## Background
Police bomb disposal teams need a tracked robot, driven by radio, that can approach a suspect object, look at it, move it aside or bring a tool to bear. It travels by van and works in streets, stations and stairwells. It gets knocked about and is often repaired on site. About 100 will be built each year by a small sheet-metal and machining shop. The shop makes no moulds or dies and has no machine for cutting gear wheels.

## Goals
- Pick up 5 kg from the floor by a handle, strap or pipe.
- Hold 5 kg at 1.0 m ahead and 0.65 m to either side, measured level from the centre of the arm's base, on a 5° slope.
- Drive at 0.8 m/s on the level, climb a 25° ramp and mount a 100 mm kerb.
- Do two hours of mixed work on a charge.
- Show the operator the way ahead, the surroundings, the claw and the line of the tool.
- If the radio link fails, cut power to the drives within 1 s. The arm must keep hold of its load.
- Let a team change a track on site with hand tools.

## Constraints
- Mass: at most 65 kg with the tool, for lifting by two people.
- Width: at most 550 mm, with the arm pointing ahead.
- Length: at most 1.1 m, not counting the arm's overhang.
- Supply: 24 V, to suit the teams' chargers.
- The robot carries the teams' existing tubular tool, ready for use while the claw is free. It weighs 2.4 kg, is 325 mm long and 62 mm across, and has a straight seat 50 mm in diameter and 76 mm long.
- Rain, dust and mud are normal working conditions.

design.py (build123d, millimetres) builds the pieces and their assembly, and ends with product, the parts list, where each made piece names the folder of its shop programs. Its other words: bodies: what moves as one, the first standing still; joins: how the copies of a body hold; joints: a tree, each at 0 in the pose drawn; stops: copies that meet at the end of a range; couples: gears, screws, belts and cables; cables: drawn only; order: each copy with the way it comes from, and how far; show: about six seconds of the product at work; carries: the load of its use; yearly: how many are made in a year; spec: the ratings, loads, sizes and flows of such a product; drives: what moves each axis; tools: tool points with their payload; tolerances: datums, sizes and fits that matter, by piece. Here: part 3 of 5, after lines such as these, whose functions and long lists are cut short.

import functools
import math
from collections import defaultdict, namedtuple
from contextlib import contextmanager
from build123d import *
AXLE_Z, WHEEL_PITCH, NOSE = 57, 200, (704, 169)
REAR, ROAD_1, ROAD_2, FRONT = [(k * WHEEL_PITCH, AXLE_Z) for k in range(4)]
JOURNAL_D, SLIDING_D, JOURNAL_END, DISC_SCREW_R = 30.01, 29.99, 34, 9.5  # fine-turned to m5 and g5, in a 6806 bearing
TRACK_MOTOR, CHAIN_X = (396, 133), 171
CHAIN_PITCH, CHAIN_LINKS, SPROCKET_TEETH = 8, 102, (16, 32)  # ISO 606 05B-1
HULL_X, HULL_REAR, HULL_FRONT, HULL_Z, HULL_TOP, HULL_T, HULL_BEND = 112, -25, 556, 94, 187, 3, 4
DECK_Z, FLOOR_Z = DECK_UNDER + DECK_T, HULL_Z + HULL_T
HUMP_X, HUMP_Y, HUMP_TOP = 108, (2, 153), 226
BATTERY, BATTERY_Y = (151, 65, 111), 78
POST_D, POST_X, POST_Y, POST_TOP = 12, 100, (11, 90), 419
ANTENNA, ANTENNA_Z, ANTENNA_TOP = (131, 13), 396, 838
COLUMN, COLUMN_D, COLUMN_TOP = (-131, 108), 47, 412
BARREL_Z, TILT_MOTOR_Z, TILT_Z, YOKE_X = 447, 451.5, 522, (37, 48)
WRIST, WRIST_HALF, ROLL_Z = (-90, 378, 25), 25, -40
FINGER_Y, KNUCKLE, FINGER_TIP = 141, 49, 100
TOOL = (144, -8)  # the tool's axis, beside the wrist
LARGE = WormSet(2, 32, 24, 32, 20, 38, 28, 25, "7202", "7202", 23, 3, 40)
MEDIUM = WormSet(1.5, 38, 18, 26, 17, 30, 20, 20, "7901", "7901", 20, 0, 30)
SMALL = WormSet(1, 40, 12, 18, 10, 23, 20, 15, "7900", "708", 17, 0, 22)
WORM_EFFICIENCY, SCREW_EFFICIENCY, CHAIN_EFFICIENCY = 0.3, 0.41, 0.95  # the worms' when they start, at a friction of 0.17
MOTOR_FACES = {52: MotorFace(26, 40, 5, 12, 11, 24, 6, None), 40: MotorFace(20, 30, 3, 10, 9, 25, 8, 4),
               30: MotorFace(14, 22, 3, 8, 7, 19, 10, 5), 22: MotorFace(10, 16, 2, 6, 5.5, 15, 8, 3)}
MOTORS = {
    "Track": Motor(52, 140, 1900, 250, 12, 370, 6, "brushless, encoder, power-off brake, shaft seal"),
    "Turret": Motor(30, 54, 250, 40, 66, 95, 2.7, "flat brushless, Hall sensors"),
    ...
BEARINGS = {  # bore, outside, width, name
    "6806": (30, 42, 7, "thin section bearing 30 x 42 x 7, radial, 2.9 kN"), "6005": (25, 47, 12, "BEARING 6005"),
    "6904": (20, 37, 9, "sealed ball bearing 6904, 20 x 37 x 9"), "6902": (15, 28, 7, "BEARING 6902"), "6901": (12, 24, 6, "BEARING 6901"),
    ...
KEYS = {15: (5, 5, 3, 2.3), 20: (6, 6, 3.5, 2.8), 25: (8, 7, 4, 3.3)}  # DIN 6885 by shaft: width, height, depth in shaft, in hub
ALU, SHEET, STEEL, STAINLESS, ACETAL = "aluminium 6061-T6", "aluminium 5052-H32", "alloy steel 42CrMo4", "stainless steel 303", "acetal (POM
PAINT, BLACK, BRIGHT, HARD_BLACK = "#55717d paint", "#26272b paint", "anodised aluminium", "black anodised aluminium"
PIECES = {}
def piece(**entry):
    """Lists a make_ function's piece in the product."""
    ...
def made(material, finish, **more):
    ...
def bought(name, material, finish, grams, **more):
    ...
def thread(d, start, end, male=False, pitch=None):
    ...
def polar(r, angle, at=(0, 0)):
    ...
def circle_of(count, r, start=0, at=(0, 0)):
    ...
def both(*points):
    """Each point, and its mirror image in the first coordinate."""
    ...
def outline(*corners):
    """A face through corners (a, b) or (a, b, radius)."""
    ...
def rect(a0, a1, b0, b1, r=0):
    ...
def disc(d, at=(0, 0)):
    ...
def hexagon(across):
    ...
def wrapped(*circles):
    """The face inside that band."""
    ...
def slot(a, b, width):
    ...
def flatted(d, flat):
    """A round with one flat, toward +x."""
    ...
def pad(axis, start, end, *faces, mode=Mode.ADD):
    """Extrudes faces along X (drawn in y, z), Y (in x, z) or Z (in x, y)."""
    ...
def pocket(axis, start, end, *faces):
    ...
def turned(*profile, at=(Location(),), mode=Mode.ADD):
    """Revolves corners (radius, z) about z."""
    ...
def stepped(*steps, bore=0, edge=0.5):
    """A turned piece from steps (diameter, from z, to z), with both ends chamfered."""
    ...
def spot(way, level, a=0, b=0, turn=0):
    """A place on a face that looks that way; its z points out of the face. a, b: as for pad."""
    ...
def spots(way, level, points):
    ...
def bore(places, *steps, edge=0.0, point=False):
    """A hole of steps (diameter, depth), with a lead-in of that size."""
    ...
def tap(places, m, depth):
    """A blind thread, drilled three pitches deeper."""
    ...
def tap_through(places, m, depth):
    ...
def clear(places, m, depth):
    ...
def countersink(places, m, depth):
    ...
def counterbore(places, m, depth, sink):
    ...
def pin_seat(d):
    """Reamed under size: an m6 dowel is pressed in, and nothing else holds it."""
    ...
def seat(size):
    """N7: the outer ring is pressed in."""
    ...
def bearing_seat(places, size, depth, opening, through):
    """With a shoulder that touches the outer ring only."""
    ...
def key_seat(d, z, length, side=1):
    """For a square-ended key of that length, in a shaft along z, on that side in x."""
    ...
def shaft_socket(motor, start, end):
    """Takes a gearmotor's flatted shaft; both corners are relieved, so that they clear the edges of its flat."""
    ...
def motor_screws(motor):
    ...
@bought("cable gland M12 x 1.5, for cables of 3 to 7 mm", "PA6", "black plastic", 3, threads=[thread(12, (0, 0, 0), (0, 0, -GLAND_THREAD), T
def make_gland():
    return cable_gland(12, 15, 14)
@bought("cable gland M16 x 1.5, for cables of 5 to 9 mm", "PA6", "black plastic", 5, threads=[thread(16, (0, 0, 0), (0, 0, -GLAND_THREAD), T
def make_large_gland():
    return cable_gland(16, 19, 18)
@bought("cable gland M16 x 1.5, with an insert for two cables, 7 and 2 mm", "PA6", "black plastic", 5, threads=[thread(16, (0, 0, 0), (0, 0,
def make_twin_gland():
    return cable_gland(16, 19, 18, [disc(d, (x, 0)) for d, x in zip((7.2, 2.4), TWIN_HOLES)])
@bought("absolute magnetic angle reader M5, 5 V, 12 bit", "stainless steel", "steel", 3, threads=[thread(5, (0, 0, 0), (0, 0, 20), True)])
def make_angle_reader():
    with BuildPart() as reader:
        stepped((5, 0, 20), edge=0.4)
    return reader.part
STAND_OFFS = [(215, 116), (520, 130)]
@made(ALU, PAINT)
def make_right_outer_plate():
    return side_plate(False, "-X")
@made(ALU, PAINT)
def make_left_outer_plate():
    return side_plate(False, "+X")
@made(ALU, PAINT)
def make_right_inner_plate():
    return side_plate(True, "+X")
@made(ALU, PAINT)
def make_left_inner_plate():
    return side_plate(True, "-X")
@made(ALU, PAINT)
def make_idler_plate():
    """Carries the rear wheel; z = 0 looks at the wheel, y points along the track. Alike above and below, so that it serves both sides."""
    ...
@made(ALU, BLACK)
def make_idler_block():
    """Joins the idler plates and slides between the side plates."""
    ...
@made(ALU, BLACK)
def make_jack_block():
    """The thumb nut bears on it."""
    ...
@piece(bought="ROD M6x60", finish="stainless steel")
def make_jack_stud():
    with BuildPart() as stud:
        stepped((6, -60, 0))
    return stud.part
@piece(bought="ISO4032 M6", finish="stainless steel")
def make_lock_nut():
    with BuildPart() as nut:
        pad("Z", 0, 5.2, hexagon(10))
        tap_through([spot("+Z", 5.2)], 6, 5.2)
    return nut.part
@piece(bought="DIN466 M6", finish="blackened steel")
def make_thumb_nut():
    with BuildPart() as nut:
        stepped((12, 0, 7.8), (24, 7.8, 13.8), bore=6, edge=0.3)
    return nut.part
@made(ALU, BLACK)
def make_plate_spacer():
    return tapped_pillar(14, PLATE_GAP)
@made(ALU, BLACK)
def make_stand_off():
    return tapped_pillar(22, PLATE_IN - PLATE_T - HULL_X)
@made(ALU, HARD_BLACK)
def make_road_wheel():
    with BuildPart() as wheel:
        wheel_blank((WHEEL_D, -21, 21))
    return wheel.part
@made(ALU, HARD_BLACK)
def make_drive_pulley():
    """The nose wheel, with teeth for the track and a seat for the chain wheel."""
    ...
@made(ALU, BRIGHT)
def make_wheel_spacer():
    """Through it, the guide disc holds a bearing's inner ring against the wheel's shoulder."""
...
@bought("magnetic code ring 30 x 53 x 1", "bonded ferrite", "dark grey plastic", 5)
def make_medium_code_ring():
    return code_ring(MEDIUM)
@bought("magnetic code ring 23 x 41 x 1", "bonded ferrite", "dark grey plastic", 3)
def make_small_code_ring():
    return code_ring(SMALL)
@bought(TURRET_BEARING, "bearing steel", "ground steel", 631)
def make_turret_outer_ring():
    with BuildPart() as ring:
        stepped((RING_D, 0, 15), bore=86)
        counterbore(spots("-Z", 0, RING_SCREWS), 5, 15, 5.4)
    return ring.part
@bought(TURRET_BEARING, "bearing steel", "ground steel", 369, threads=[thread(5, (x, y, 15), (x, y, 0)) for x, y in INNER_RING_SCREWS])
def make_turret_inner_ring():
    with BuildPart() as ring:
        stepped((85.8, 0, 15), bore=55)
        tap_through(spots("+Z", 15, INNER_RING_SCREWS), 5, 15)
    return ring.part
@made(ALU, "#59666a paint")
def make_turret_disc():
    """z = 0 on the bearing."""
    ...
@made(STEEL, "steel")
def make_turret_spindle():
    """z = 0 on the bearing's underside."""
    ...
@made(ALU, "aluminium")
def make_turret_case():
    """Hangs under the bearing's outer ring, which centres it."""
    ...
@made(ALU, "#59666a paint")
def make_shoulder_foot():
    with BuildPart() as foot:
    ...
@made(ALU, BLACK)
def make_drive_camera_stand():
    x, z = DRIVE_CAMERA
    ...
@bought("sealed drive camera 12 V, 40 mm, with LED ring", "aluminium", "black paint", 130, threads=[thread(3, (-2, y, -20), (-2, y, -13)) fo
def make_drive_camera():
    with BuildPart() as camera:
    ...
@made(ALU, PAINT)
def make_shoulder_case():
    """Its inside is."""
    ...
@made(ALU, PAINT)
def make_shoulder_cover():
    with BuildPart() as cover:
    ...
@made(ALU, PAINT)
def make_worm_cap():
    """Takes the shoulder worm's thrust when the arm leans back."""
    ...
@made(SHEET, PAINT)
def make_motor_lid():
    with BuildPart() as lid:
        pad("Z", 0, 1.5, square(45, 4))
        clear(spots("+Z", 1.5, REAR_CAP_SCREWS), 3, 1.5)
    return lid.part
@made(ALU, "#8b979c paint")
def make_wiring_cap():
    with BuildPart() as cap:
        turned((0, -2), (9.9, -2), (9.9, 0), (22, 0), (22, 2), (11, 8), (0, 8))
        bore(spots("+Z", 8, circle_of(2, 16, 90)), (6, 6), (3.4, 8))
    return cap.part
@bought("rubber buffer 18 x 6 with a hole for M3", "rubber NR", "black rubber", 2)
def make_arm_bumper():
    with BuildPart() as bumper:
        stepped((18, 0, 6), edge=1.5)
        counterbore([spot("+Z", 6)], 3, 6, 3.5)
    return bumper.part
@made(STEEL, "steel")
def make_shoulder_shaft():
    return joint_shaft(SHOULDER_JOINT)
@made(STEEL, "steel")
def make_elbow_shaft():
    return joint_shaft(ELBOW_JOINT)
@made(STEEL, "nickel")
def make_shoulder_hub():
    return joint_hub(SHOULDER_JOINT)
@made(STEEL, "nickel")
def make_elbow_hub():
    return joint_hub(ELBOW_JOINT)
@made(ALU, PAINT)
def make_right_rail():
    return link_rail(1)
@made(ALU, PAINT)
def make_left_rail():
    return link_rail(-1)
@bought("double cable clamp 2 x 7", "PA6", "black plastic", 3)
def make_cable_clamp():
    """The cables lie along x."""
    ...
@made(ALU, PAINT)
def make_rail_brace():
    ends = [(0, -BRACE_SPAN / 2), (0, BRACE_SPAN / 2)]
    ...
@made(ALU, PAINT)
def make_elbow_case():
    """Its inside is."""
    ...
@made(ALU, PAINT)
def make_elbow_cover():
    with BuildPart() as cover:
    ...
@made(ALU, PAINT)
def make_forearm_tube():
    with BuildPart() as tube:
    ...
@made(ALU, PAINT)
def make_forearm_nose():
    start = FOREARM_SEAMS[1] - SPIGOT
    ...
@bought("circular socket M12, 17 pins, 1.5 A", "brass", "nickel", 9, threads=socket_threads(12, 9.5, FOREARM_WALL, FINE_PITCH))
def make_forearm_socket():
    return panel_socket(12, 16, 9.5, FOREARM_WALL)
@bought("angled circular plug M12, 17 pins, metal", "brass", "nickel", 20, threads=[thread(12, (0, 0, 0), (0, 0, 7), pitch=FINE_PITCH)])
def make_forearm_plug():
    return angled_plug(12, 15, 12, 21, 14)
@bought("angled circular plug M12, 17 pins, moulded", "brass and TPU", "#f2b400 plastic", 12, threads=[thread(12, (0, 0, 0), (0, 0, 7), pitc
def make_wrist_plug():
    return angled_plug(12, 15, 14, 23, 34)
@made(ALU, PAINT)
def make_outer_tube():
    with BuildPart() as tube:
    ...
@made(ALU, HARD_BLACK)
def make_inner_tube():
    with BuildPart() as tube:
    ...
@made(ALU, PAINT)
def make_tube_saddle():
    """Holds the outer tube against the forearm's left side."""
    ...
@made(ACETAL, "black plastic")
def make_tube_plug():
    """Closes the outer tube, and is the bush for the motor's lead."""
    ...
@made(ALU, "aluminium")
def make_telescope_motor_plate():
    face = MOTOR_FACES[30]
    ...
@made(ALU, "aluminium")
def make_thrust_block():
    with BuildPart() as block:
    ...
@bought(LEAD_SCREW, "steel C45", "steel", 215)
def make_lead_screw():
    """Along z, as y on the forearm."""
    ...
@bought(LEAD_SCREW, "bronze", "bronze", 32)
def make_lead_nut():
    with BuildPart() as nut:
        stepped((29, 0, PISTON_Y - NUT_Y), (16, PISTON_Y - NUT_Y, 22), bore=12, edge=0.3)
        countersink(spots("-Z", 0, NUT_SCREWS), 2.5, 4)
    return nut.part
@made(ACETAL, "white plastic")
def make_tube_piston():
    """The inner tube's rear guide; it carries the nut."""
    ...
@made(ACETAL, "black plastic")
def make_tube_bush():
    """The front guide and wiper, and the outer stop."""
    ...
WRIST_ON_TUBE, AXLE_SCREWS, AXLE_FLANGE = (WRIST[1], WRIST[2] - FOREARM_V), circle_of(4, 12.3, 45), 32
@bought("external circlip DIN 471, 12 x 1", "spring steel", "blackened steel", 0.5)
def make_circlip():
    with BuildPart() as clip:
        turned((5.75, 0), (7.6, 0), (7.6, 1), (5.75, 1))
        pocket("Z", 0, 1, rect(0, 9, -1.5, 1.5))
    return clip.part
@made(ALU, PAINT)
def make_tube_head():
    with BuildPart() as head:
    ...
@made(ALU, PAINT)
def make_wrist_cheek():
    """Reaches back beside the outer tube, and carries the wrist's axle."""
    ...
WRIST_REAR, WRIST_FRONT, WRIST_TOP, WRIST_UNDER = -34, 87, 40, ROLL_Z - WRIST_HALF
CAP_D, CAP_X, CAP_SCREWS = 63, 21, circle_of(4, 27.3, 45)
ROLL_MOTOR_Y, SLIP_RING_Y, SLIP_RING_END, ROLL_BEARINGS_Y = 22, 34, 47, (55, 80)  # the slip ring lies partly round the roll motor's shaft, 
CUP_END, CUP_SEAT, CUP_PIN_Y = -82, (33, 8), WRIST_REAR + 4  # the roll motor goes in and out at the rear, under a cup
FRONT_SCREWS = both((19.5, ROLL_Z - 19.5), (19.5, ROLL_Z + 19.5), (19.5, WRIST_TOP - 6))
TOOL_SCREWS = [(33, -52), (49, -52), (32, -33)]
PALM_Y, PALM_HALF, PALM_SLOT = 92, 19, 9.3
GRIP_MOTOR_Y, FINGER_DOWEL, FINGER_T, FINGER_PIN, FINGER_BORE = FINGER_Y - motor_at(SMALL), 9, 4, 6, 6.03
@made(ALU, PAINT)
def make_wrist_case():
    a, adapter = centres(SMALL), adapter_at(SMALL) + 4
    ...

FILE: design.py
@bought("blanking plug M12 x 1.5, head 20", "aluminium", "aluminium", 5, threads=[thread(12, (0, 0, 0), (0, 0, -4), True)])
def make_grease_plug():
    """Behind the pitch worm."""
    with BuildPart() as plug:
        stepped((12, -4, 0), (20, 0, 5))
    return plug.part


@made(ALU, BLACK)
def make_motor_cup():
    """z as y on the wrist; two set screws stand in its spigot as pins."""
    mouth = WRIST_REAR + CUP_SEAT[1] - 0.3
    with BuildPart() as cup:
        stepped((36, CUP_END, WRIST_REAR), (CUP_SEAT[0] - 0.1, WRIST_REAR, mouth), edge=0.3)
        bore([spot("+Z", mouth)], (30.4, mouth - CUP_END - 4))
        tap_through([spot("-Z", CUP_END)], 12, 4)
        bore([spot("+Y", 17, 0, CUP_PIN_Y), spot("-Y", -17, 0, CUP_PIN_Y)], (3.1, 3))
    return cup.part


@made(ALU, PAINT)
def make_wrist_cap():
    """z as x on the wrist."""
    with BuildPart() as cap:
        stepped((44.95, 10, CAP_X), (CAP_D, CAP_X, WRIST_HALF))
        bearing_seat([spot("-Z", 10)], "6902", 7, 19, 15)
        bore([spot("+Z", WRIST_HALF)], (AXLE_FLANGE + 2, 4.5))
        countersink(spots("+Z", WRIST_HALF, CAP_SCREWS), 3, 4)
    return cap.part


@made(STEEL, "nickel")
def make_wrist_axle():
    """z as x on the wrist."""
    face = WRIST_HALF + 1
    with BuildPart() as axle:
        stepped((SMALL.bore, -16.8, 17), (18, 17, face - 5), (AXLE_FLANGE, face - 5, face), (9.95, face, face + 4))
        key_seat(SMALL.bore, 0, 16)
        tap_through(spots("+Z", face, AXLE_SCREWS), 4, 5)
        tap([spot("-Z", -16.8)], 5, 8)
    return axle.part


@made(SHEET, PAINT)
def make_wrist_plate():
    """Closes the pitch motor's bore, and holds the roll bearings."""
    with BuildPart() as plate:
        pad("Y", WRIST_FRONT, WRIST_FRONT + 3, rect(-WRIST_HALF, WRIST_HALF, WRIST_UNDER, WRIST_TOP, 2))
        bore([spot("+Y", WRIST_FRONT + 3, 0, ROLL_Z)], (38.5, 3))
        countersink(spots("+Y", WRIST_FRONT + 3, FRONT_SCREWS), 3, 3)
    return plate.part


@bought("sealed claw camera 12 V, 24 x 24, with two LED lamps", "aluminium", "black paint", 45)
def make_claw_camera():
    """z points away from the wrist, y ahead."""
    with BuildPart() as camera:
        pad("Z", 0, 2, rect(-19, 19, -8, 8, 2))
        pad("Z", 2, 24, rect(-11, 11, -8, 8, 1))
        turned((0, 0), (8, 0), (8, 14), (6, 14), (6, 12), (0, 12), at=[spot("+Y", 8, 0, 15)])
        clear(spots("+Z", 2, circle_of(2, 15)), 3, 2)
    return camera.part


@bought("sealed junction box, 40 ways, 2 A, with a plug for each lead and a two-pole outlet", "PBT", "black plastic", 24)
def make_junction_box():
    with BuildPart() as box:
        pad("Z", 0, 16, rect(-17, 17, -12, 12, 3))
        pad("Z", 16, 20, *[disc(7, (0, y)) for y in (-5, 5)])  # the tool outlet's capped terminals
        counterbore(spots("+Z", 16, circle_of(2, 12)), 3, 16, 11)
    return box.part


SLIP_RING = "through-bore slip ring 14 x 36 x 13, 10 ways, 2 A"


@bought(SLIP_RING, "PBT", "black plastic", 13)
def make_slip_ring_stator():
    with BuildPart() as stator:
        stepped((36, 0, SLIP_RING_END - SLIP_RING_Y), bore=22.1, edge=0.3)
    return stator.part


@bought(SLIP_RING, "brass and PBT", "brass", 8)
def make_slip_ring_rotor():
    with BuildPart() as rotor:
        stepped((22, 0, SLIP_RING_END - SLIP_RING_Y), bore=14.05, edge=0.3)
    return rotor.part


@made(STEEL, "nickel")
def make_roll_spindle():
    """z as y on the wrist; the grip motor lies in it."""
    start, end = ROLL_MOTOR_Y + 11, GRIP_MOTOR_Y + 8
    with BuildPart() as spindle:
        stepped((14, start, SLIP_RING_END + 0.5), (29.9, SLIP_RING_END + 0.5, ROLL_BEARINGS_Y[0]), (JOURNAL_D, ROLL_BEARINGS_Y[0], ROLL_BEARINGS_Y[0] + 7), (33, ROLL_BEARINGS_Y[0] + 7, ROLL_BEARINGS_Y[1]),
                (JOURNAL_D, ROLL_BEARINGS_Y[1], PALM_Y - 3), (29.95, PALM_Y - 3, end))
        bore([spot("+Z", end)], (22.2, end - SLIP_RING_END - 3), edge=0.4)
        shaft_socket(30, start, ROLL_MOTOR_Y + 19.5)
        bore([spot("-Z", SLIP_RING_END + 0.5, 0, 9.2)], (3.4, 3))  # the grip motor's lead
        clear([spot("+X", 15, 0, end - 4), spot("-X", -15, 0, end - 4)], 3, 6)
    return spindle.part


@made(ALU, BLACK)
def make_palm():
    """The wheels reach the worm through close slots, which wipe their faces."""
    a, socket, far, wall = centres(SMALL), GRIP_MOTOR_Y + 8, FINGER_Y + SMALL.seat + BEARINGS[SMALL.far][2], 13.2
    nose, wiper = far + 4, SMALL.face / 2 + 0.4
    with BuildPart() as palm:
        half = [(20, PALM_Y, 2), (20, FINGER_Y - 22, 6), (a + 12, FINGER_Y - 10, 9), (a + 12, FINGER_Y + 10, 9), (16, nose, 4)]
        pad("Z", -PALM_HALF, PALM_HALF, outline(*half, *[(-x, y, r) for x, y, r in half[::-1]]))
        for s in (1, -1):
            pocket("X", s * 17, s * 40, rect(FINGER_Y - 27, nose + 9, -PALM_SLOT, PALM_SLOT, 3.5))
            pocket("X", s * wall, s * 17, rect(FINGER_Y - 20.5, nose + 9, -PALM_SLOT, PALM_SLOT, 3.5))
            pocket("X", s * 9, s * wall, rect(FINGER_Y - 18.8, FINGER_Y + 18.8, -wiper, wiper, 3.2))
        bore([spot("-Y", PALM_Y)], (30, socket - PALM_Y), (BEARINGS[SMALL.far][1], far - PALM_Y), (14, far + 1 - PALM_Y), edge=0.5)
        countersink([spot("+Z", PALM_HALF, 0, socket - 4), spot("-Z", -PALM_HALF, 0, socket - 4)], 3, 5)
        bore(spots("+Z", PALM_HALF, both((a, FINGER_Y))), (pin_seat(FINGER_PIN), 2 * PALM_HALF))
    return palm.part


# A jaw has a rubber-lined vee that cradles a pipe, and ribs at its tip that mesh with the other jaw's and hold a strap
JAW_X, JAW_W, JAW_BACK = 2 - centres(SMALL), 30, 17  # the land between the ribs, from the pivot; the jaw's width and thickness
VEE_Y, VEE_DEPTH, VEE_ANGLE, VEE_PAD, FINGER_RUBBER = 61, 13.5, 30, (4, 23), 3  # VEE_PAD: along a flank, from the apex
RIB_PITCH, RIB_W, RIB_H = 7, 2.2, 3.5
VEE_AT = (JAW_X + VEE_DEPTH, VEE_Y)
TIP_SCREWS = [(JAW_X + JAW_BACK + 6.5, FINGER_TIP - 16), (JAW_X + JAW_BACK + 8.5, FINGER_TIP - 34)]
KNUCKLE_AT = (KNUCKLE, -4)


@made("aluminium 7075-T6", BLACK)
def make_finger_plate():
    """Its pivot is at the origin."""
    with BuildPart() as plate:
        pad("Z", 0, FINGER_T, disc(25), slot((0, 0), KNUCKLE_AT, 17), wrapped((*KNUCKLE_AT, 9), (*TIP_SCREWS[1], 7)), wrapped((*TIP_SCREWS[1], 7), (*TIP_SCREWS[0], 5.5)))
        bore([spot("+Z", FINGER_T)], (6.2, FINGER_T))
        bore(spots("+Z", FINGER_T, circle_of(2, FINGER_DOWEL)), (4, FINGER_T))
        clear(spots("+Z", FINGER_T, TIP_SCREWS + [KNUCKLE_AT]), 3, FINGER_T)
    return plate.part


@made(ALU, BLACK)
def make_finger_tip():
    half, back, heel = JAW_W / 2, JAW_X + JAW_BACK, polar(VEE_PAD[1], -90 - VEE_ANGLE, VEE_AT)
    land = VEE_Y + VEE_DEPTH / math.tan(math.radians(VEE_ANGLE))
    root, point = (heel[0] + 4, heel[1] - 1, 1), (JAW_X + 6, FINGER_TIP, 2)
    face = [point, (JAW_X, FINGER_TIP), (JAW_X, land), (*VEE_AT, 6.5), heel, root]
    with BuildPart() as tip:
        pad("Z", -half, half, outline(*face, (back, VEE_Y - 9, 6), (back, FINGER_TIP - 10, 6)))
        pad("Z", -5, 5, outline(*face, (back, VEE_Y - 9, 12), (back + 15, VEE_Y, 6), (back + 12, FINGER_TIP - 10, 5), (back, FINGER_TIP - 10, 6.5)))
        for s, y in ((1, FINGER_TIP), (-1, FINGER_TIP - RIB_PITCH / 2)):
            pad("Z", s * 2, s * half, *[rect(JAW_X - RIB_H, JAW_X, y - k * RIB_PITCH - RIB_W, y - k * RIB_PITCH) for k in range(2)])
        tap_through(spots("+Z", 5, TIP_SCREWS), 3, 10)
    return tip.part


@made("rubber NR", "black rubber")
def make_finger_pad():
    """Lies on a flank of the vee, along y, and stands up toward -x."""
    length = VEE_PAD[1] - VEE_PAD[0]
    with BuildPart() as rubber:
        pad("X", -FINGER_RUBBER, 0, rect(-length / 2, length / 2, -JAW_W / 2, JAW_W / 2, 1))
    return rubber.part


@made(ALU, BLACK)
def make_knuckle_spacer():
    with BuildPart() as spacer:
        stepped((15, -5, 5))
        tap_through([spot("+Z", 5)], 3, 10)
    return spacer.part


# ---------------------------------------------------------------- tool mount, on the wrist

MOUNT_Y, MOUNT_Z, MOUNT_X, TOOL_D = (12, 48), (-70, -55), (104, 196), 50
ARM_Y, ARM_UNDER, ARM_SCREWS = (26, 56), -78, [(110, 33), (110, 42), (121, 37)]
TONGUE_X, TONGUE_SCREWS = (130, 168), [(139, 38), (159, 38), (149, 22)]
HINGE, HINGE_PIN, JAW_RIB, CLAMP_Z = (9, -40), 5, 9, 47  # about the tool's axis
AIM_SCREWS, LASER_SCREWS = [(152, 150), (152, 180)], [(184, -62.5), (172, -62.5)]
AIM_X, LASER = (136, 178), (189, -46)  # the beam passes 5 outside the aiming camera


@made(ALU, BRIGHT)
def make_tool_arm():
    with BuildPart() as arm:
        pad("Y", *ARM_Y, outline((WRIST_HALF, -28), (WRIST_HALF, ARM_UNDER, 16), (126, ARM_UNDER, 2), (126, MOUNT_Z[0]), (MOUNT_X[0] - 0.3, MOUNT_Z[0]),
                                 (MOUNT_X[0] - 0.3, -60), (46, -60, 5.5), (34, -28, 1)))
        bore(spots("+X", 50, TOOL_SCREWS), (7.5, 16), (4.5, 25))
        clear(spots("-Z", ARM_UNDER, ARM_SCREWS), 4, 8)
    return arm.part

@made(ALU, BRIGHT)
def make_tool_plate():
    x, z = TOOL
    rib = [(x - 20, MOUNT_Z[1]), (x - 16, MOUNT_Z[1], 3.5), (x - 16, z + HINGE[1] + 6, 5)]
    with BuildPart() as plate:
        pad("Y", *MOUNT_Y, outline((MOUNT_X[0], MOUNT_Z[0]), (MOUNT_X[1], MOUNT_Z[0], 2), (MOUNT_X[1], -46, 3), (172, -46, 3), (170, MOUNT_Z[1], 3.5), (MOUNT_X[0], MOUNT_Z[1])))
        pad("Y", MOUNT_Y[0] + JAW_RIB + 0.2, MOUNT_Y[1] - JAW_RIB - 0.2, outline((x - 20, MOUNT_Z[0]), *rib, *[(2 * x - a, *rest) for a, *rest in rib[::-1]], (x + 20, MOUNT_Z[0])))
        bore(spots("+Y", MOUNT_Y[1] - JAW_RIB - 0.2, shifted(both(HINGE), TOOL)), (pin_seat(HINGE_PIN), 18))
        tap(spots("-Z", MOUNT_Z[0], ARM_SCREWS + TONGUE_SCREWS), 4, 9)
        tap(spots("+Y", MOUNT_Y[1], LASER_SCREWS), 3, 8)
    return plate.part


def tool_jaw(screw_hole):
    """About the tool's axis; a clamp screw draws the two jaws' ears together."""
    half = (MOUNT_Y[1] - MOUNT_Y[0]) / 2
    with BuildPart() as jaw:
        pad("Y", -half, half, outline((3, HINGE[1] - 6, 5), (HINGE[0] + 6, HINGE[1] - 6, 5), (33, -13, 20), (33, 14, 20), (16, 31, 8), (16, CLAMP_Z + 8, 3), (3, CLAMP_Z + 8, 3)))
        pocket("Y", -half, half, disc(TOOL_D))
        pocket("X", 0, 40, rect(JAW_RIB - half, half - JAW_RIB, -60, -29, 3.5), rect(JAW_RIB - half, half - JAW_RIB, -18, 24, 3.5))
        bore([spot("+Y", half, *HINGE)], (HINGE_PIN + 0.1, 2 * half))
        screw_hole([spot("+X", 16, 0, CLAMP_Z - 1)], 6, 14)
    return jaw.part


@made(ALU, BRIGHT)
def make_tool_jaw():
    return tool_jaw(clear)


@made(ALU, BRIGHT)
def make_threaded_jaw():
    return tool_jaw(tap_through)


@bought("star knob 30 with a steel screw M6 x 35", "PA6 and steel", "black plastic", 20, threads=[thread(6, (0, 0, 0), (0, 0, -35), True)])
def make_clamp_knob():
    with BuildPart() as knob:
        stepped((6, -35, 0), (14, 0, 8), (30, 8, 20), edge=1)
        pocket("Z", 8, 20, *[disc(10, p) for p in circle_of(7, 17.5)])
    return knob.part


@bought("tubular tool 62 x 325, inert, complete", "stainless steel", "brushed stainless steel", 2400)
def make_tool():
    """Its outside only; z as y on the wrist."""
    rings = [p for z in (-32, -22, -12) for p in ((31, z), (29.8, z + 0.8), (29.8, z + 2.2), (31, z + 3))]
    with BuildPart() as tool:
        turned((0, -73), (18, -73), (19, -72), (19, -47), (16, -47), (16, -44), (28, -44), (31, -40), *rings, (31, -4), (TOOL_D / 2, 4), (TOOL_D / 2, 80), (23, 81), (23, 92),
               (16, 112), (16, 174), (17.5, 175), (17.5, 183), (16, 184), (16, 243), (13, 253), (9, 253), (9, 250), (0, 250))
        pocket("Z", -66, -47, *[rect(17.5, 22, -9, 9).moved(Rot(0, 0, a)) for a in range(0, 360, 60)])  # the rear cap's flats
    return tool.part


@made(ALU, BRIGHT)
def make_tool_tongue():
    """Carries the aiming camera under the muzzle."""
    top = MOUNT_Z[0]
    with BuildPart() as tongue:
        pad("X", *TONGUE_X, outline((15, top), (15, top - 8), (70, top - 8), (128, top - 15, 6), (204, top - 2), (204, top + 2), (135, top + 2), (120, top - 3), (62, top)))
        countersink(spots("-Z", top - 8, TONGUE_SCREWS), 4, 8)
        bore(spots("+Z", top + 2, AIM_SCREWS), (3.4, 20))
        bore(spots("-Z", top - 20, AIM_SCREWS), (6, 17))
    return tongue.part


@bought("aiming camera 12 V with cross-hair, on an adjustable foot", "aluminium", "black paint", 160, threads=[thread(3, (x, y, 0), (x, y, 8)) for x, y in AIM_SCREWS])
def make_aiming_camera():
    with BuildPart() as camera:
        pad("X", *AIM_X, outline((128, 4, 3), (140, 0), (192, 0, 3), (196, 26, 3), (156, 26, 3), (150, 31, 2), (128, 24, 3)))
        turned((0, 0), (9, 0), (9, 8), (14, 9), (14, 26), (11, 26), (11, 24), (0, 24), at=[spot("+Y", 190, AIM_X[1] - 8, 24)])
        turned((0, 0), (5, 0), (5, 3), (3, 3), (3, 6), (0, 6), at=spots("+X", AIM_X[1], [(138, 8), (172, 20)]))  # adjusting screws
        tap_through(spots("-Z", 0, AIM_SCREWS), 3, 8)
    return camera.part


@bought("laser pointer 5 V, class 2, with adjusting screws", "aluminium", "black paint", 70)
def make_laser_pointer():
    y = MOUNT_Y[1]
    with BuildPart() as laser:
        pad("Y", y, y + 3, rect(167, LASER[0] + 12, -68, -34, 3))
        turned((0, 0), (11, 0), (11, 22), (9, 24), (9, 36), (4, 36), (4, 34), (0, 34), at=[spot("+Y", y + 3, *LASER)])
        turned((0, 0), (4.5, 0), (4.5, 8), (0, 8), at=[spot("+Z", LASER[1] + 10, LASER[0], y + 12), spot("+X", LASER[0] + 10, y + 12, LASER[1])])
        clear(spots("+Y", y + 3, LASER_SCREWS), 3, 3)
    return laser.part


# ---------------------------------------------------------------- frame, antennas and mast camera

POST_FOOT, FRAME_T, BRACKET_T = HUMP_TOP - POST_SINK, 6, 10


@made(ALU, BLACK)
def make_frame_post():
    with BuildPart() as post:
        stepped((POST_D, POST_FOOT, POST_TOP))
        tap([spot("+Z", POST_TOP)], 5, 13)
        tap_through([spot("+X", POST_D / 2, 0, HUMP_TOP - 7)], 4, POST_D)
    return post.part


@made(ALU, BLACK)
def make_frame_top():
    x, (y0, y1), bar = POST_X, POST_Y, 7
    with BuildPart() as frame:
        pad("Z", 0, FRAME_T, rect(-x - bar, x + bar, y0 - bar, y1 + bar, bar))
        pocket("Z", 0, FRAME_T, rect(bar - x, -6, y0 + 5, y1 - 5, 8), rect(6, x - bar, y0 + 5, y1 - 5, 8))
        countersink(spots("+Z", FRAME_T, POSTS), 5, FRAME_T)
    return frame.part


@made(ALU, BLACK)
def make_antenna_bracket():
    """The right one; turned over, it is the left one."""
    x, (y0, y1), half = POST_X, POST_Y, BRACKET_T / 2
    with BuildPart() as bracket:
        pad("Z", -half, half, outline((x - 10, y0 - 14, 3), (ANTENNA[0] + 13, y0 - 14, 10), (ANTENNA[0] + 13, y0 + 16, 10), (x + 9, y0 + 26, 8), (x + 9, y1 + 11, 9), (x - 10, y1 + 11, 3)))
        bore(spots("+Z", half, [(x, y0), (x, y1), ANTENNA]), (POST_D + 0.1, BRACKET_T))
        tap_through([spot("-Y", y0 - 14, x), spot("+Y", y1 + 11, x)], 4, 10)
    return bracket.part


@bought("whip antenna 2.4 GHz, 50 ohm, on a spring base, M12 stud", "glass fibre and steel", "black paint", 190, threads=[thread(12, (0, 0, -BRACKET_T + 2), (0, 0, -17), True)])
def make_antenna():
    coils = [p for k in range(11) for p in ((7.6, 20 + 2.9 * k), (9, 20.7 + 2.9 * k), (9, 22 + 2.9 * k))]
    top = ANTENNA_TOP - ANTENNA_Z
    with BuildPart() as antenna:
        turned((0, -32), (3.5, -32), (3.5, -17), (6, -17), (6, 0), (9, 0), (9, 19), *coils, (7.6, 52), (9, 52.5), (9, 82), (7.3, 83), (7.3, top - 12), (7.8, top - 12), (7.8, top, 2), (0, top))
    return antenna.part


@bought("panel nut M12 x 1.5", "brass", "nickel", 3, threads=[thread(12, (0, 0, 0), (0, 0, 4))])
def make_antenna_nut():
    with BuildPart() as nut:
        pad("Z", 0, 4, hexagon(16))
        tap_through([spot("+Z", 4)], 12, 4)
    return nut.part


COLUMN_FOOT, COLUMN_CAP, PAN_MOTOR_Z = 293, 277, 360
PAN_RING_Z, PAN_WAY, CAP_SPIGOT = (367, 387), (-13, 0), 11  # the slip ring, and the way of its fixed lead past the motor
KEEPER_Z, KEEPER_GROOVE = 394.5, (27.6, 3.6)  # two set screws stand in a groove of the neck, and keep the head from lifting
KEEPERS = [spot("+Y", COLUMN_D / 2, 0, KEEPER_Z), spot("-Y", -COLUMN_D / 2, 0, KEEPER_Z)]
CLAMP_SPAN, CLAMP_MID, CLAMP_H = math.dist(COLUMN, (-POST_X, POST_Y[1])), 347, 52
CLAMP_SCREWS_POST, CLAMP_SCREWS_COLUMN = both((11, 15), (11, -15)), [(0, -15), (0, 5)]


@made(ALU, BLACK)
def make_camera_column():
    """+x looks at the post."""
    with BuildPart() as column:
        stepped((COLUMN_D, COLUMN_FOOT, COLUMN_TOP))
        bore([spot("+Z", COLUMN_TOP)], (seat("6806"), 14), (38, COLUMN_TOP - PAN_RING_Z[1]), (36.1, COLUMN_TOP - PAN_RING_Z[0]), (33, COLUMN_TOP - PAN_MOTOR_Z - 4), (10.1, COLUMN_TOP - PAN_MOTOR_Z), edge=0.5)
        bore([spot("-Z", COLUMN_FOOT)], (32, PAN_MOTOR_Z - COLUMN_FOOT), edge=0.5)
        counterbore(spots("+Z", PAN_MOTOR_Z + 4, motor_screws(22)), 2, 4, 1)
        bore([spot("+Z", PAN_MOTOR_Z + 4, *PAN_WAY)], (WAY_D, 4))
        tap_through([spot("+X", COLUMN_D / 2, 0, CLAMP_MID + z) for _, z in CLAMP_SCREWS_COLUMN], 4, 9)
        countersink([spot("+Y", COLUMN_D / 2, 0, COLUMN_FOOT + 6), spot("-Y", -COLUMN_D / 2, 0, COLUMN_FOOT + 6)], 3, 9)
        tap_through(KEEPERS, 3, 6)
    return column.part


@made(ALU, BLACK)
def make_column_cap():
    with BuildPart() as cap:
        stepped((COLUMN_D, COLUMN_CAP, COLUMN_FOOT), (31.9, COLUMN_FOOT, COLUMN_FOOT + CAP_SPIGOT))
        bore([spot("+Z", COLUMN_FOOT + CAP_SPIGOT)], (22, COLUMN_FOOT + CAP_SPIGOT - COLUMN_CAP - 9), edge=1)
        tap_through([spot("-Z", COLUMN_CAP)], 12, 9)
        tap_through([spot("+Y", 16, 0, COLUMN_FOOT + 6), spot("-Y", -16, 0, COLUMN_FOOT + 6)], 3, 6)
    return cap.part


@bought("circular connector M12, 17 pins, socket and plug", "brass", "nickel", 35, threads=[thread(12, (0, 0, 0), (0, 0, -8), True)])
def make_mast_connector():
    with BuildPart() as connector:
        stepped((12, -8, 0), (19, 0, 3), (16, 3, 6), (20, 6, 18), (17, 18, 33))
    return connector.part


@made(ALU, BLACK)
def make_column_bracket():
    """About the column's axis; it ends just short of the post's middle."""
    with BuildPart() as bracket:
        pad("Z", -CLAMP_H / 2, CLAMP_H / 2, rect(14, CLAMP_SPAN - 0.5, -17, 17))
        pocket("Z", -CLAMP_H / 2, CLAMP_H / 2, disc(COLUMN_D), disc(POST_D, (CLAMP_SPAN, 0)))
        bore(spots("+X", CLAMP_SPAN, CLAMP_SCREWS_COLUMN), (7.5, 10.2), (4.5, 14))
        tap(spots("+X", CLAMP_SPAN - 0.5, CLAMP_SCREWS_POST), 4, 8.5)
    return bracket.part


@made(ALU, BLACK)
def make_column_clamp():
    with BuildPart() as clamp:
        pad("Z", -CLAMP_H / 2, CLAMP_H / 2, outline((CLAMP_SPAN + 0.5, -17), (CLAMP_SPAN + 11, -17, 2), (CLAMP_SPAN + 11, 17, 2), (CLAMP_SPAN + 0.5, 17)))
        pocket("Z", -CLAMP_H / 2, CLAMP_H / 2, disc(POST_D, (CLAMP_SPAN, 0)))
        counterbore(spots("+X", CLAMP_SPAN + 11, CLAMP_SCREWS_POST), 4, 11, 2)
    return clamp.part


NECK_FOOT, NECK_TOP, NECK_SCREWS, BARREL_D = 390, 433, circle_of(2, 9.5, 90), 38
ARM_SCREWS_YOKE, YOKE_R, YOKE_WALL, YOKE_BOSS_Z = both((11.5, BARREL_Z - 6)), 21, 3.5, 486
NECK_WAY, WAY_D, NECK_STUB = (-9.5, 0), 5.5, PAN_RING_Z[0] - 1
PAN_RING = "through-bore slip ring 12 x 36 x 20, 12 ways, 2 A, with a screened video pair"


@bought(PAN_RING, "PBT", "black plastic", 20)
def make_pan_ring_stator():
    with BuildPart() as stator:
        stepped((36, *PAN_RING_Z), bore=22.1, edge=0.3)
    return stator.part


@bought(PAN_RING, "brass and PBT", "brass", 12)
def make_pan_ring_rotor():
    with BuildPart() as rotor:
        stepped((22, *PAN_RING_Z), bore=12.05, edge=0.3)
    return rotor.part


@bought("silicone sleeving 5.7 x 4.2, 53 long", "silicone", "grey rubber", 1)
def make_cable_sleeve():
    """Lines the cable way through neck and barrel."""
    with BuildPart() as sleeve:
        turned((2.1, 0), (2.85, 0), (2.85, 53), (2.1, 53))
    return sleeve.part


@made(ALU, BLACK)
def make_pan_neck():
    d, low, high = KEEPER_GROOVE[0], KEEPER_Z - KEEPER_GROOVE[1] / 2, KEEPER_Z + KEEPER_GROOVE[1] / 2
    groove = [(14.9, low), (d / 2, low), (d / 2, high), (JOURNAL_D / 2, high)]
    with BuildPart() as neck:
        turned((0, NECK_STUB), (5.6, NECK_STUB), (6, NECK_STUB + 0.4), (6, NECK_FOOT), (14.5, NECK_FOOT), (14.9, NECK_FOOT + 0.4), *groove, (JOURNAL_D / 2, COLUMN_TOP), (16.5, COLUMN_TOP), (16.5, COLUMN_TOP + 1), (25, COLUMN_TOP + 1),
               (25, COLUMN_TOP + 8), (22.5, COLUMN_TOP + 9), (19.5, NECK_TOP), (0, NECK_TOP))
        shaft_socket(22, NECK_STUB, PAN_MOTOR_Z + 15.5)
        counterbore(spots("-Z", NECK_FOOT, NECK_SCREWS), 3, NECK_TOP - NECK_FOOT, NECK_TOP - NECK_FOOT - 10)
        bore([spot("-Z", NECK_FOOT, *NECK_WAY)], (WAY_D, NECK_TOP - NECK_FOOT))  # cable way
    return neck.part


@made(ALU, BLACK)
def make_yoke_barrel():
    """Holds the tilt motor."""
    x = YOKE_X[0]
    with BuildPart() as barrel:
        pad("X", -x, x, disc(BARREL_D, (0, BARREL_Z)))
        pocket("X", -x, x, rect(-20, 20, BARREL_Z - 20, NECK_TOP))
        bore([spot("+X", x, 0, TILT_MOTOR_Z)], (22.5, 2 * x))
        tap(spots("-Z", NECK_TOP, NECK_SCREWS), 3, 7.5)
        bore([spot("-Z", NECK_TOP, *NECK_WAY)], (WAY_D, 16))
        tap(spots("+X", x, ARM_SCREWS_YOKE) + spots("-X", -x, ARM_SCREWS_YOKE), 3, 7)
    return barrel.part


def yoke_outline(inset=0):
    return slot((0, BARREL_Z), (0, TILT_Z), 2 * (YOKE_R - inset))


@made(ALU, BLACK)
def make_yoke_arm():
    """The right one holds the tilt belt, the left one the cables."""
    inner, floor, rim = YOKE_X[0], YOKE_X[0] + YOKE_WALL, YOKE_X[1]
    with BuildPart() as arm:
        pad("X", inner, rim, yoke_outline())
        pocket("X", floor, rim, yoke_outline(2.5))
        pad("X", floor, rim, disc(9, (0, YOKE_BOSS_Z)))
        tap_through([spot("+X", rim, 0, YOKE_BOSS_Z)], 3, rim - inner)
        bore([spot("+X", floor, 0, TILT_MOTOR_Z)], (10.1, YOKE_WALL))
        bore([spot("+X", floor, 0, TILT_Z)], (10, YOKE_WALL))
        countersink(spots("+X", floor, shifted(motor_screws(22), (0, TILT_MOTOR_Z))), 2, YOKE_WALL)
        countersink(spots("+X", floor, ARM_SCREWS_YOKE), 3, YOKE_WALL)
    return arm.part


@made(SHEET, BLACK)
def make_yoke_cover():
    with BuildPart() as cover:
        pad("X", YOKE_X[1], YOKE_X[1] + 1.5, yoke_outline())
        clear([spot("+X", YOKE_X[1] + 1.5, 0, YOKE_BOSS_Z)], 3, 1.5)
    return cover.part


@bought("flanged bush 8 x 10 x 4.5, flange 15 x 1", "PTFE-lined steel", "bronze", 2)
def make_tilt_bush():
    with BuildPart() as bush:
        turned((4, -1), (7.5, -1), (7.5, 0), (5, 0), (5, YOKE_WALL), (4, YOKE_WALL))
    return bush.part


@bought("flanged cable bush 7 x 10.2 x 4.5", "PA6", "black plastic", 0.3)
def make_cable_bush():
    """Lines the left arm's cable way."""
    with BuildPart() as bush:
        turned((3.5, -YOKE_WALL), (5.1, -YOKE_WALL), (5.1, 0), (6, 0), (6, 1), (3.5, 1))
    return bush.part


HEAD_X = YOKE_X[0] - 1.1
PIN_D, PIN_FLAT, PIN_SCREW_X, HEAD_SIDE = 7.97, 3.4, 30, 14  # each pin is held by a set screw


@made(STAINLESS, "stainless steel")
def make_cable_pin():
    """The head's left pivot, hollow for the cables; z points out of the yoke."""
    with BuildPart() as pin:
        stepped((PIN_D, HEAD_X - 13, YOKE_X[0] + YOKE_WALL), bore=4.5, edge=0.3)
    return pin.part


@made(STAINLESS, "stainless steel")
def make_tilt_pin():
    """The right pivot, with flats for its set screw and for the pulley."""
    with BuildPart() as pin:
        stepped((PIN_D, HEAD_X - 13, YOKE_X[1] - 0.7), edge=0.3)
        pocket("Z", PIN_SCREW_X - 3.5, PIN_SCREW_X + 3.5, rect(PIN_FLAT, 5, -4, 4))
        pocket("Z", YOKE_X[0] + YOKE_WALL + 0.3, YOKE_X[1], rect(PIN_FLAT, 5, -4, 4))
    return pin.part


TILT_PULLEY_D, TILT_BELT_BACK = 18.3, 1.3  # over the teeth; the belt behind its teeth


def tilt_pulley(hole):
    with BuildPart() as pulley:
        turned((0, 0), (11, 0), (11, 0.7), (TILT_PULLEY_D / 2, 0.7), (TILT_PULLEY_D / 2, 5.3), (11, 5.3), (11, 6), (0, 6))
        pocket("Z", 0, 6, hole)
    return pulley.part


@bought("timing pulley GT3, 3 mm pitch, 20 teeth, 4 mm belt, D bore 6", "aluminium", "aluminium", 4)
def make_motor_pulley():
    return tilt_pulley(flatted(6.05, 5.55))


@bought("timing pulley GT3, 3 mm pitch, 20 teeth, 4 mm belt, D bore 8", "aluminium", "aluminium", 4)
def make_tilt_pulley():
    return tilt_pulley(flatted(8.02, 7.44))


@bought("timing belt GT3, 3 mm pitch, 4 wide, endless, 201 long, 67 teeth", "rubber CR", "black rubber", 2)
def make_tilt_belt():
    with BuildPart() as belt:
        pad("X", 1, 5, slot((0, TILT_MOTOR_Z), (0, TILT_Z), TILT_PULLEY_D + 2 * TILT_BELT_BACK))
        pocket("X", 1, 5, slot((0, TILT_MOTOR_Z), (0, TILT_Z), TILT_PULLEY_D))
    return belt.part


HEAD_Y, HEAD_Z, ZOOM, ZOOM_Z = (-34, 42), (-31, 29), (36, 58, 30), -27
WINDOW_Z, WINDOW_SCREWS, HEAD_BACK_SCREWS = -12, both((19, 0), (19, -24)), both((25, -24), (25, 20))
LAMP_Z, LAMP_X, LAMP_Y, LAMP_SCREWS = 43, 12.5, (-30, 26), both((24, -14))
ZOOM_SCREWS = [(0, -14), (0, 20)]


@made(ALU, BLACK)
def make_camera_case():
    """About the tilt axis, looking along y."""
    with BuildPart() as case:
        pad("X", -24, 24, outline((HEAD_Y[0], HEAD_Z[0]), (HEAD_Y[1], HEAD_Z[0]), (HEAD_Y[1], 8, 1), (18, 8, 6.5), (18, HEAD_Z[1]), (HEAD_Y[0], HEAD_Z[1])))
        pad("X", -HEAD_X, HEAD_X, outline((HEAD_Y[0], HEAD_Z[0]), (HEAD_SIDE, HEAD_Z[0], 12), (HEAD_SIDE, HEAD_Z[1], 12), (HEAD_Y[0], HEAD_Z[1])))
        pocket("Y", HEAD_Y[0], 31.5, rect(-19.5, 19.5, ZOOM_Z, 5, 6.5))
        bore([spot("+Y", HEAD_Y[1], 0, WINDOW_Z)], (30.2, 2), (26, 12))
        tap(spots("+Y", HEAD_Y[1], WINDOW_SCREWS), 3, 6)
        tap(spots("-Y", HEAD_Y[0], HEAD_BACK_SCREWS), 3, 7)
        bore([spot("+X", HEAD_X)], (8, 2 * HEAD_X))  # both pivots, reamed in line
        tap_through(spots("+Y", HEAD_SIDE, both((PIN_SCREW_X, 0))), 3, HEAD_SIDE)
        counterbore(spots("-Z", HEAD_Z[0], LAMP_SCREWS), 3, HEAD_Z[1] - HEAD_Z[0], 36)
        countersink(spots("-Z", HEAD_Z[0], ZOOM_SCREWS), 3, 4)
        bore([spot("+Z", HEAD_Z[1], 0, -24.5)], (6.5, 25))
    return case.part


@bought("zoom block camera 10x, 12 V 3 W", "steel and glass", "black paint", 110, threads=[thread(3, (x, y, 0), (x, y, 6)) for x, y in ZOOM_SCREWS])
def make_zoom_camera():
    with BuildPart() as camera:
        pad("Y", 31 - ZOOM[1] + 6, 31, rect(-ZOOM[0] / 2, ZOOM[0] / 2, 0, ZOOM[2], 7))
        turned((0, 0), (12, 0), (12, 8), (9, 8), (9, 6), (0, 6), at=[spot("+Y", 31, 0, WINDOW_Z - ZOOM_Z)])
        tap_through(spots("-Z", 0, ZOOM_SCREWS), 3, 6)
    return camera.part


@bought("window glass 30 x 2", "glass", "clear", 3.5)
def make_camera_window():
    with BuildPart() as glass:
        pad("Z", -2, 0, disc(30))
    return glass.part


@made(SHEET, BLACK)
def make_camera_bezel():
    with BuildPart() as bezel:
        pad("Y", HEAD_Y[1], HEAD_Y[1] + 2, rect(-24, 24, HEAD_Z[0], 7, 3))
        bore([spot("+Y", HEAD_Y[1] + 2, 0, WINDOW_Z)], (26, 2))
        clear(spots("+Y", HEAD_Y[1] + 2, WINDOW_SCREWS), 3, 2)
    return bezel.part


@made(SHEET, BLACK)
def make_camera_back():
    with BuildPart() as back:
        pad("Y", HEAD_Y[0] - 2, HEAD_Y[0], rect(-30, 30, *HEAD_Z, 4))
        clear(spots("-Y", HEAD_Y[0] - 2, HEAD_BACK_SCREWS), 3, 2)
    return back.part


@made(ALU, BLACK)
def make_lamp_case():
    z0, z1 = HEAD_Z[1], 2 * LAMP_Z - HEAD_Z[1]
    with BuildPart() as case:
        pad("Y", *LAMP_Y, outline((-31, z0, 5), (31, z0, 5), (31, z1, 14), (-31, z1, 14)))
        pocket("Y", LAMP_Y[1] - 2, LAMP_Y[1], slot((-14.5, LAMP_Z), (14.5, LAMP_Z), 24))
        bore(spots("+Y", LAMP_Y[1] - 2, both((LAMP_X, LAMP_Z))), (21.1, 14), (16, 20))
        pocket("Z", z0, LAMP_Z + 2, slot((0, -20), (0, 1), 16))  # wire way
        tap(spots("-Z", z0, LAMP_SCREWS), 3, 8)
    return case.part


@bought("LED spot lamp 21 mm, 12 V 3 W, white", "aluminium and PC", "chrome", 9)
def make_led_lamp():
    with BuildPart() as lamp:
        turned((0, -14), (10.5, -14), (10.5, 0), (9.3, 0), (3, -4), (2.5, -2.5), (0, -1.5))
    return lamp.part


# ---------------------------------------------------------------- assembly, in its order

PLACES, BODIES, JOINS, JOINTS, STOPS, COUPLES, DRIVES, STEPS = defaultdict(list), defaultdict(list), [], [], [], [], [], [[]]
SCREW_STANDARDS = {"Cap": "ISO4762", "Button": "ISO7380", "Sunk": "ISO10642", "Set": "ISO4026"}
X, Y, Z = Vector(1, 0, 0), Vector(0, 1, 0), Vector(0, 0, 1)
ALONG_X, ALONG_Y = spot("+X", 0), spot("+Y", 0)


def numbers(vector):
    return [round(v, 4) + 0.0 for v in vector]

class Body:
    """What moves as one, with a frame in which its pieces are placed."""

    def __init__(self, name, frame=Location()):
        self.name, self.frame = name, frame

    def at(self, place):
        return Body(self.name, self.frame * place)

    def point(self, *p):
        return numbers((self.frame * Pos(*p)).position)

    def way(self, v):
        return numbers((self.frame * Pos(v)).position - self.frame.position)

    def place(self, piece, at=Location()):
        PLACES[piece].append(self.frame * at)
        BODIES[self.name].append(name := f"{piece}-{len(PLACES[piece])}")
        return name

    def put(self, piece, at=Location(), way=Z, travel=40, join=None, **how):
        """One copy, which comes from its own direction way; join: (copy, kind)."""
        name = self.place(piece, at)
        step([name], self.at(at).way(way), travel, **how)
        if join:
            JOINS.append([name, *join])
        return name

    def screws(self, kind, m, length, places, then=None):
        """then: the move that frees them, once they are out of their holes."""
        piece, by_way = f"{kind} screw M{m}x{length}", defaultdict(list)
        PIECES[piece] = {"bought": f"{SCREW_STANDARDS[kind]} M{m}x{length}", "finish": "stainless steel"}
        for at in places:
            by_way[tuple(self.at(at).way(Z))].append(self.place(piece, at))
        for way, names in by_way.items():
            step(names, list(way), length + 2, **({"path": [numbers(Vector(way) * (length + 2)), self.way(then)]} if then else {}))

    def joint(self, body, at=Location(), way=Z, kind="hinge", name=None, **more):
        """A new body, on a joint at that place's origin; it has the same frame as this one."""
        JOINTS.append({"name": name or body, "type": kind, "on": self.name, "moves": body, "at": self.at(at).point(0, 0, 0), "axis": self.at(at).way(way), **more})
        return Body(body, self.frame)


def step(names, way, travel, **how):
    STEPS[-1].append({"put": names, **how} if "in_place" in how or "path" in how or not STEPS[-1] else {"put": names, "from": way, "travel": travel, **how})


@contextmanager
def bench(name, way=None, travel=None, **how):
    """What is built inside is built aside, and then put on as one."""
    STEPS.append([])
    yield
    steps = STEPS.pop()
    name = f"{name} {sum(map(len, PLACES.values()))}" if name in GROUPS else name
    GROUPS.add(name)
    STEPS[-1].append({"group": name, "steps": steps})
    step(["@" + name], way, travel, **how)


GROUPS = set()


def standard(piece, name, finish="steel", **more):
    PIECES[piece] = {"bought": name, "finish": finish, **more}
    return piece


def bearing(size, housing, shaft, at, way=Z, travel=30):
    """Both rings; z = 0 is one face."""
    d, outside, width, name = BEARINGS[size]
    grams = lambda share: {} if name.startswith("BEARING") else {"material": "bearing steel", "grams": round(share * 0.0042 * (outside ** 2 - d ** 2) * width, 1)}
    rings = [housing.place(standard(f"Bearing {size} outer ring", name, **grams(0.65)), at), Body(shaft.name, housing.frame).place(standard(f"Bearing {size} inner ring", name, **grams(0.35)), at)]
    step(rings, housing.at(at).way(way), travel)
    return rings


def key(body, d, length, at=Location(), way=X):
    width, height = KEYS[d][:2]
    return body.put(standard(f"Key {width}x{height}x{length}", f"parallel key {width} x {height} x {length}, form B, DIN 6885", material="steel C45", grams=round(width * height * length * 0.0078, 1)), at, way, length + 8)


def o_ring(body, d, cord, at):
    return body.put(standard(f"O ring {d}x{cord}", f"ORING {d}x{cord}", "black rubber"), at, in_place="opened")


def dowel(body, d, length, at, travel=None):
    return body.put(standard(f"Dowel {d}x{length}", f"ISO2338 {d}x{length}"), at, Z, travel or length + 4)


def end_washer(body, outside, at):
    body.put(standard(f"Washer {outside}", f"large washer 5.3 x {outside} x 1.5", material="stainless steel", grams=round(outside ** 2 * 0.009, 1)), at, Z, 12)
    body.screws("Button", 5, 8, [at * Pos(0, 0, 1.5)])


def motor(name, housing, rotor, at, travel=30, turn=0):
    """A gearmotor, its face at that place and its shaft turned so far."""
    d, _, grams, watts, ratio, rpm, torque, fitted = MOTORS[name]
    face, sold = MOTOR_FACES[d], f"planetary gear motor {d} mm, 24 V {watts} W, {ratio}:1, {rpm} rpm, {torque} N m, {fitted}"
    threads = [thread(face.thread, (x, y, 0), (x, y, -2 * face.thread - 1)) for x, y in motor_screws(d)]
    shaft = round(0.006 * face.shaft ** 2 * (face.reach + 6))
    parts = [housing.place(standard(f"{name} motor", sold, "grey zinc steel", material="steel", grams=grams - shaft, threads=threads), at),
             Body(rotor.name, housing.frame).place(standard(f"{name} motor shaft", sold, material="steel C45", grams=shaft), at * Rot(0, 0, turn))]
    step(parts, housing.at(at).way(-Z), travel)
    return parts


def drive(joint, by, ratio=1, efficiency=1, overload=1.25):
    """ratio: degrees of the gearmotor's shaft to one degree, or one mm, of the joint; overload: the driver's current limit."""
    gearmotor = MOTORS[by[0].split()[0]]
    rated = gearmotor.torque * efficiency * (1000 * math.radians(ratio) if joint == "telescope" else ratio)
    DRIVES.append({"joint": joint, "by": by, "rated": round(rated, 1), "peak": round(overload * rated, 1), "speed": round(6 * gearmotor.rpm / ratio, 1), "brake": "brake" in gearmotor.fitted})


SIZE_NAMES = {LARGE: "Large", MEDIUM: "Medium", SMALL: "Small", 40: "Large", 30: "Medium", 22: "Small"}


def motor_on_adapter(name, housing, rotor, at, travel, turn=0, way=-Z):
    d = MOTORS[name].d
    face = MOTOR_FACES[d]
    with bench(f"{name.lower()} motor", housing.at(at).way(way), travel):
        housing.put(f"{SIZE_NAMES[d]} adapter", at)
        parts = motor(name, housing, rotor, at, turn=turn)
        housing.at(at).screws("Cap", face.thread, 2 * face.thread + 4, spots("+Z", 5, motor_screws(d)))
    return parts


def mesh(origin, toward_worm, toward_motor):
    """A worm set's frame: the wheel about z, the worm toward x, the motor toward y."""
    return Plane(origin, toward_worm, toward_worm.cross(toward_motor)).location


def worm_place(gears):
    return Plane((centres(gears), 0, 0), -X, Y).location


def far_bearing(gears, housing, worm_body, travel, way=Z):
    return bearing(gears.far, housing, worm_body, Pos(0, 0, -gears.seat - BEARINGS[gears.far][2]), way, travel)


def screw_in(gears, housing, worm_body, travel, way=Z):
    """The worm is screwed in past the wheel."""
    step([name := Body(worm_body.name, housing.frame).place(f"{SIZE_NAMES[gears]} worm")], housing.way(way), travel, lead=round(lead(gears), 4), at=housing.point(0, 0, 0))
    return name


def worm_and_bearing(gears, housing, worm_body, travel):
    name = screw_in(gears, housing, worm_body, travel)
    bearing(gears.near, housing, worm_body, Pos(0, 0, gears.seat), Z, travel)
    return name


def motor_place(gears):
    return Pos(0, 0, motor_at(gears)) * Rot(180, 0, 0)


def wheel_with_ring(gears, body, side, way=Z, travel=40):
    """side: on which face, along z, the code ring lies."""
    wheel = body.put(f"{SIZE_NAMES[gears]} wheel", Location(), way, travel)
    body.put(f"{SIZE_NAMES[gears]} code ring", Pos(0, 0, side * (gears.face / 2 + 0.5) - 0.5), side * Z, 20, (wheel, "glue"))
    return wheel


def worm_couple(joint, gears, worm_name, wheel, sign):
    COUPLES.append({"follows": f"{joint} worm", "drive": joint, "ratio": sign * gears.teeth, "between": [worm_name, wheel]})


hull = Body("hull")
SIDES = ((1, "right", "+X", "-X"), (-1, "left", "-X", "+X"))

# Hull
OUT_OF_TUB = 150 * Z
tub = hull.put("Hull tub")
for at in both((HULL_X - CORNER / 2, HULL_REAR + CORNER / 2), (HULL_X - CORNER / 2, HULL_FRONT - CORNER / 2)):
    hull.put("Hull corner", Pos(*at, HULL_Z), -Z, 15, (tub, "weld"))
hull.put("Vent plug", spot("+Y", HULL_FRONT, *LOW_VENT))
hull.put("Antenna nut", spot("-Y", HULL_FRONT - HULL_T, *LOW_VENT), path=[[0, -12, 0], numbers(OUT_OF_TUB)])  # the antennas have the same panel nut
for s, _, out, into in SIDES:
    for name, points in (("Side cap", SIDE_CAPS), ("Stand off", STAND_OFFS)):
        for place in spots(out, s * HULL_X, points):
            hull.put(name, place)
    hull.screws("Button", 5, 14, spots(into, s * (HULL_X - HULL_T), SIDE_CAPS), OUT_OF_TUB)
    hull.screws("Button", 6, 16, spots(into, s * (HULL_X - HULL_T), STAND_OFFS), OUT_OF_TUB)
hull.put("Tail block", way=-Y)
hull.screws("Button", 3, 6, TAIL_PLUGS)
hull.put("Tail doubler", Pos(0, HULL_REAR + HULL_T, 0), Z, 100)
hull.screws("Button", 6, 14, spots("+Y", HULL_REAR + HULL_T + DOUBLER_T, TAIL_SCREWS), OUT_OF_TUB)

# Track drives
sprockets, track_motors = {}, {}
for s, side, out, into in SIDES:
    on_wall, phase = spot(out, s * HULL_X, *TRACK_MOTOR), s * (MOTOR_PHASE - 90)
    rotor = hull.joint(f"{side} track motor", on_wall, s * Z)
    with bench(f"{side} drive", hull.way(s * X), 130):
        hull.put("Drive housing", on_wall)
        track_motors[s] = motor("Track", hull, rotor, on_wall * Pos(0, 0, HOUSING_L - MOTOR_FACES[52].adapter), 70, phase)
        hull.at(on_wall).screws("Sunk", 5, 16, spots("+Z", HOUSING_L, motor_screws(52)))
        on_shaft = rotor.at(spot(out, s * CHAIN_X, *TRACK_MOTOR, phase))
        sprockets[s] = on_shaft.put("Motor sprocket")
        on_shaft.screws("Set", 5, 8, [spot("+X", 13, 0, -8)])
    hull.screws("Button", 6, 16, spots(into, s * (HULL_X - HULL_T), MOUNT_SCREWS[-4:]), OUT_OF_TUB)
    drive(f"{side} track", track_motors[s], SPROCKET_TEETH[1] / SPROCKET_TEETH[0], CHAIN_EFFICIENCY, 2.4)

# Electrics in the tub, and the deck's rails
for name, at in (("Radio", RADIO), ("Video encoder", ENCODER), ("Charge breaker", BREAKER)):
    hull.put(name, Pos(*at, FLOOR_Z), Z, 110)
hull.put("Battery frame", Pos(0, BATTERY_Y, FLOOR_Z), Z, 110)
hull.screws("Sunk", 3, 10, spots("-Z", HULL_Z, [p for p in FLOOR_SCREWS if p not in BUFFERS]))
hull.put("Main switch", spot("-Y", HULL_REAR + HULL_T, *SWITCH), path=[[0, 22, 0], numbers(OUT_OF_TUB)])
hull.put("Switch plate", Pos(SWITCH[0], HULL_REAR, SWITCH[1]), -Y)
hull.put("Switch bezel", Pos(SWITCH[0], HULL_REAR, SWITCH[1]), -Y)
hull.screws("Button", 3, 12, spots("-Y", HULL_REAR - 4, SWITCH_SCREWS))
hull.screws("Sunk", 3, 8, [spot("-Y", HULL_REAR, *SWITCH_FOOT)])
hull.screws("Button", 4, 6, [spot("+X", HULL_X, *EARTH_SCREW)])
for place in spots("+Z", FLOOR_Z, BUFFERS):
    hull.put("Tray buffer", place, Z, 110)
hull.screws("Sunk", 3, 6, spots("-Z", HULL_Z, BUFFERS))

with bench("board tray", hull.way(Z), 110):
    tray = hull.put("Board tray", Pos(0, 0, TRAY_Z))
    for place in spots("+Z", TRAY_Z, BOARD_SCREWS):
        hull.put("Board standoff", place, -Z, 14, (tray, "press"))
    hull.put("Thermal pad", Pos(DRIVER_BOARDS[1][0] + DRIVER_PLUGS["motors"][0][0], DRIVER_BOARDS[1][1], 0), Z, 14, (tray, "glue"))
    hull.put("Control board", Pos(*CONTROL_BOARD, BOARD_Z))
    for at in DRIVER_BOARDS:
        hull.put("Driver board", Pos(*at, BOARD_Z))
    hull.screws("Cap", 3, 8, spots("+Z", BOARD_Z + 1.6, BOARD_SCREWS))
    for name, at in (("Track driver", TRACK_DRIVER), ("Arm driver", ARM_DRIVER), ("Contactor", CONTACTOR)):
        hull.put(name, Pos(*at, TRAY_Z + TRAY_T))
    hull.screws("Cap", 3, 8, spots("-Z", TRAY_Z, UNIT_SCREWS))
hull.screws("Cap", 3, 6, spots("+Z", TRAY_Z + TRAY_T, BUFFERS))
hull.put("Fuse block", spot("-X", HULL_X - HULL_T, *FUSE_BLOCK), X)
hull.screws("Sunk", 3, 10, spots("+X", HULL_X, FUSE_SCREWS))
for s, *_ in SIDES:
    hull.put("Side rail", Pos(s * RAIL_MID, HULL_MID, RAIL_SCREW_Z) * Rot(0, 0, 90 - 90 * s))
for y, turn in zip(END_RAIL_Y, (-90, 90)):
    hull.put("End rail", Pos(0, y, RAIL_SCREW_Z) * Rot(0, 0, turn))
hull.screws("Sunk", 3, 12, WALL_SCREWS)
hull.put("Rating plate", Pos(0, HULL_REAR, 0), -Y, 10, (tub, "glue"))

# Track units
WHEELS = (("rear wheel", REAR, "Road wheel", 125), ("wheel 1", ROAD_1, "Road wheel", 52), ("wheel 2", ROAD_2, "Road wheel", 5),
          ("front wheel", FRONT, "Road wheel", 25), ("track", NOSE, "Drive pulley", PULLEY_PHASE))
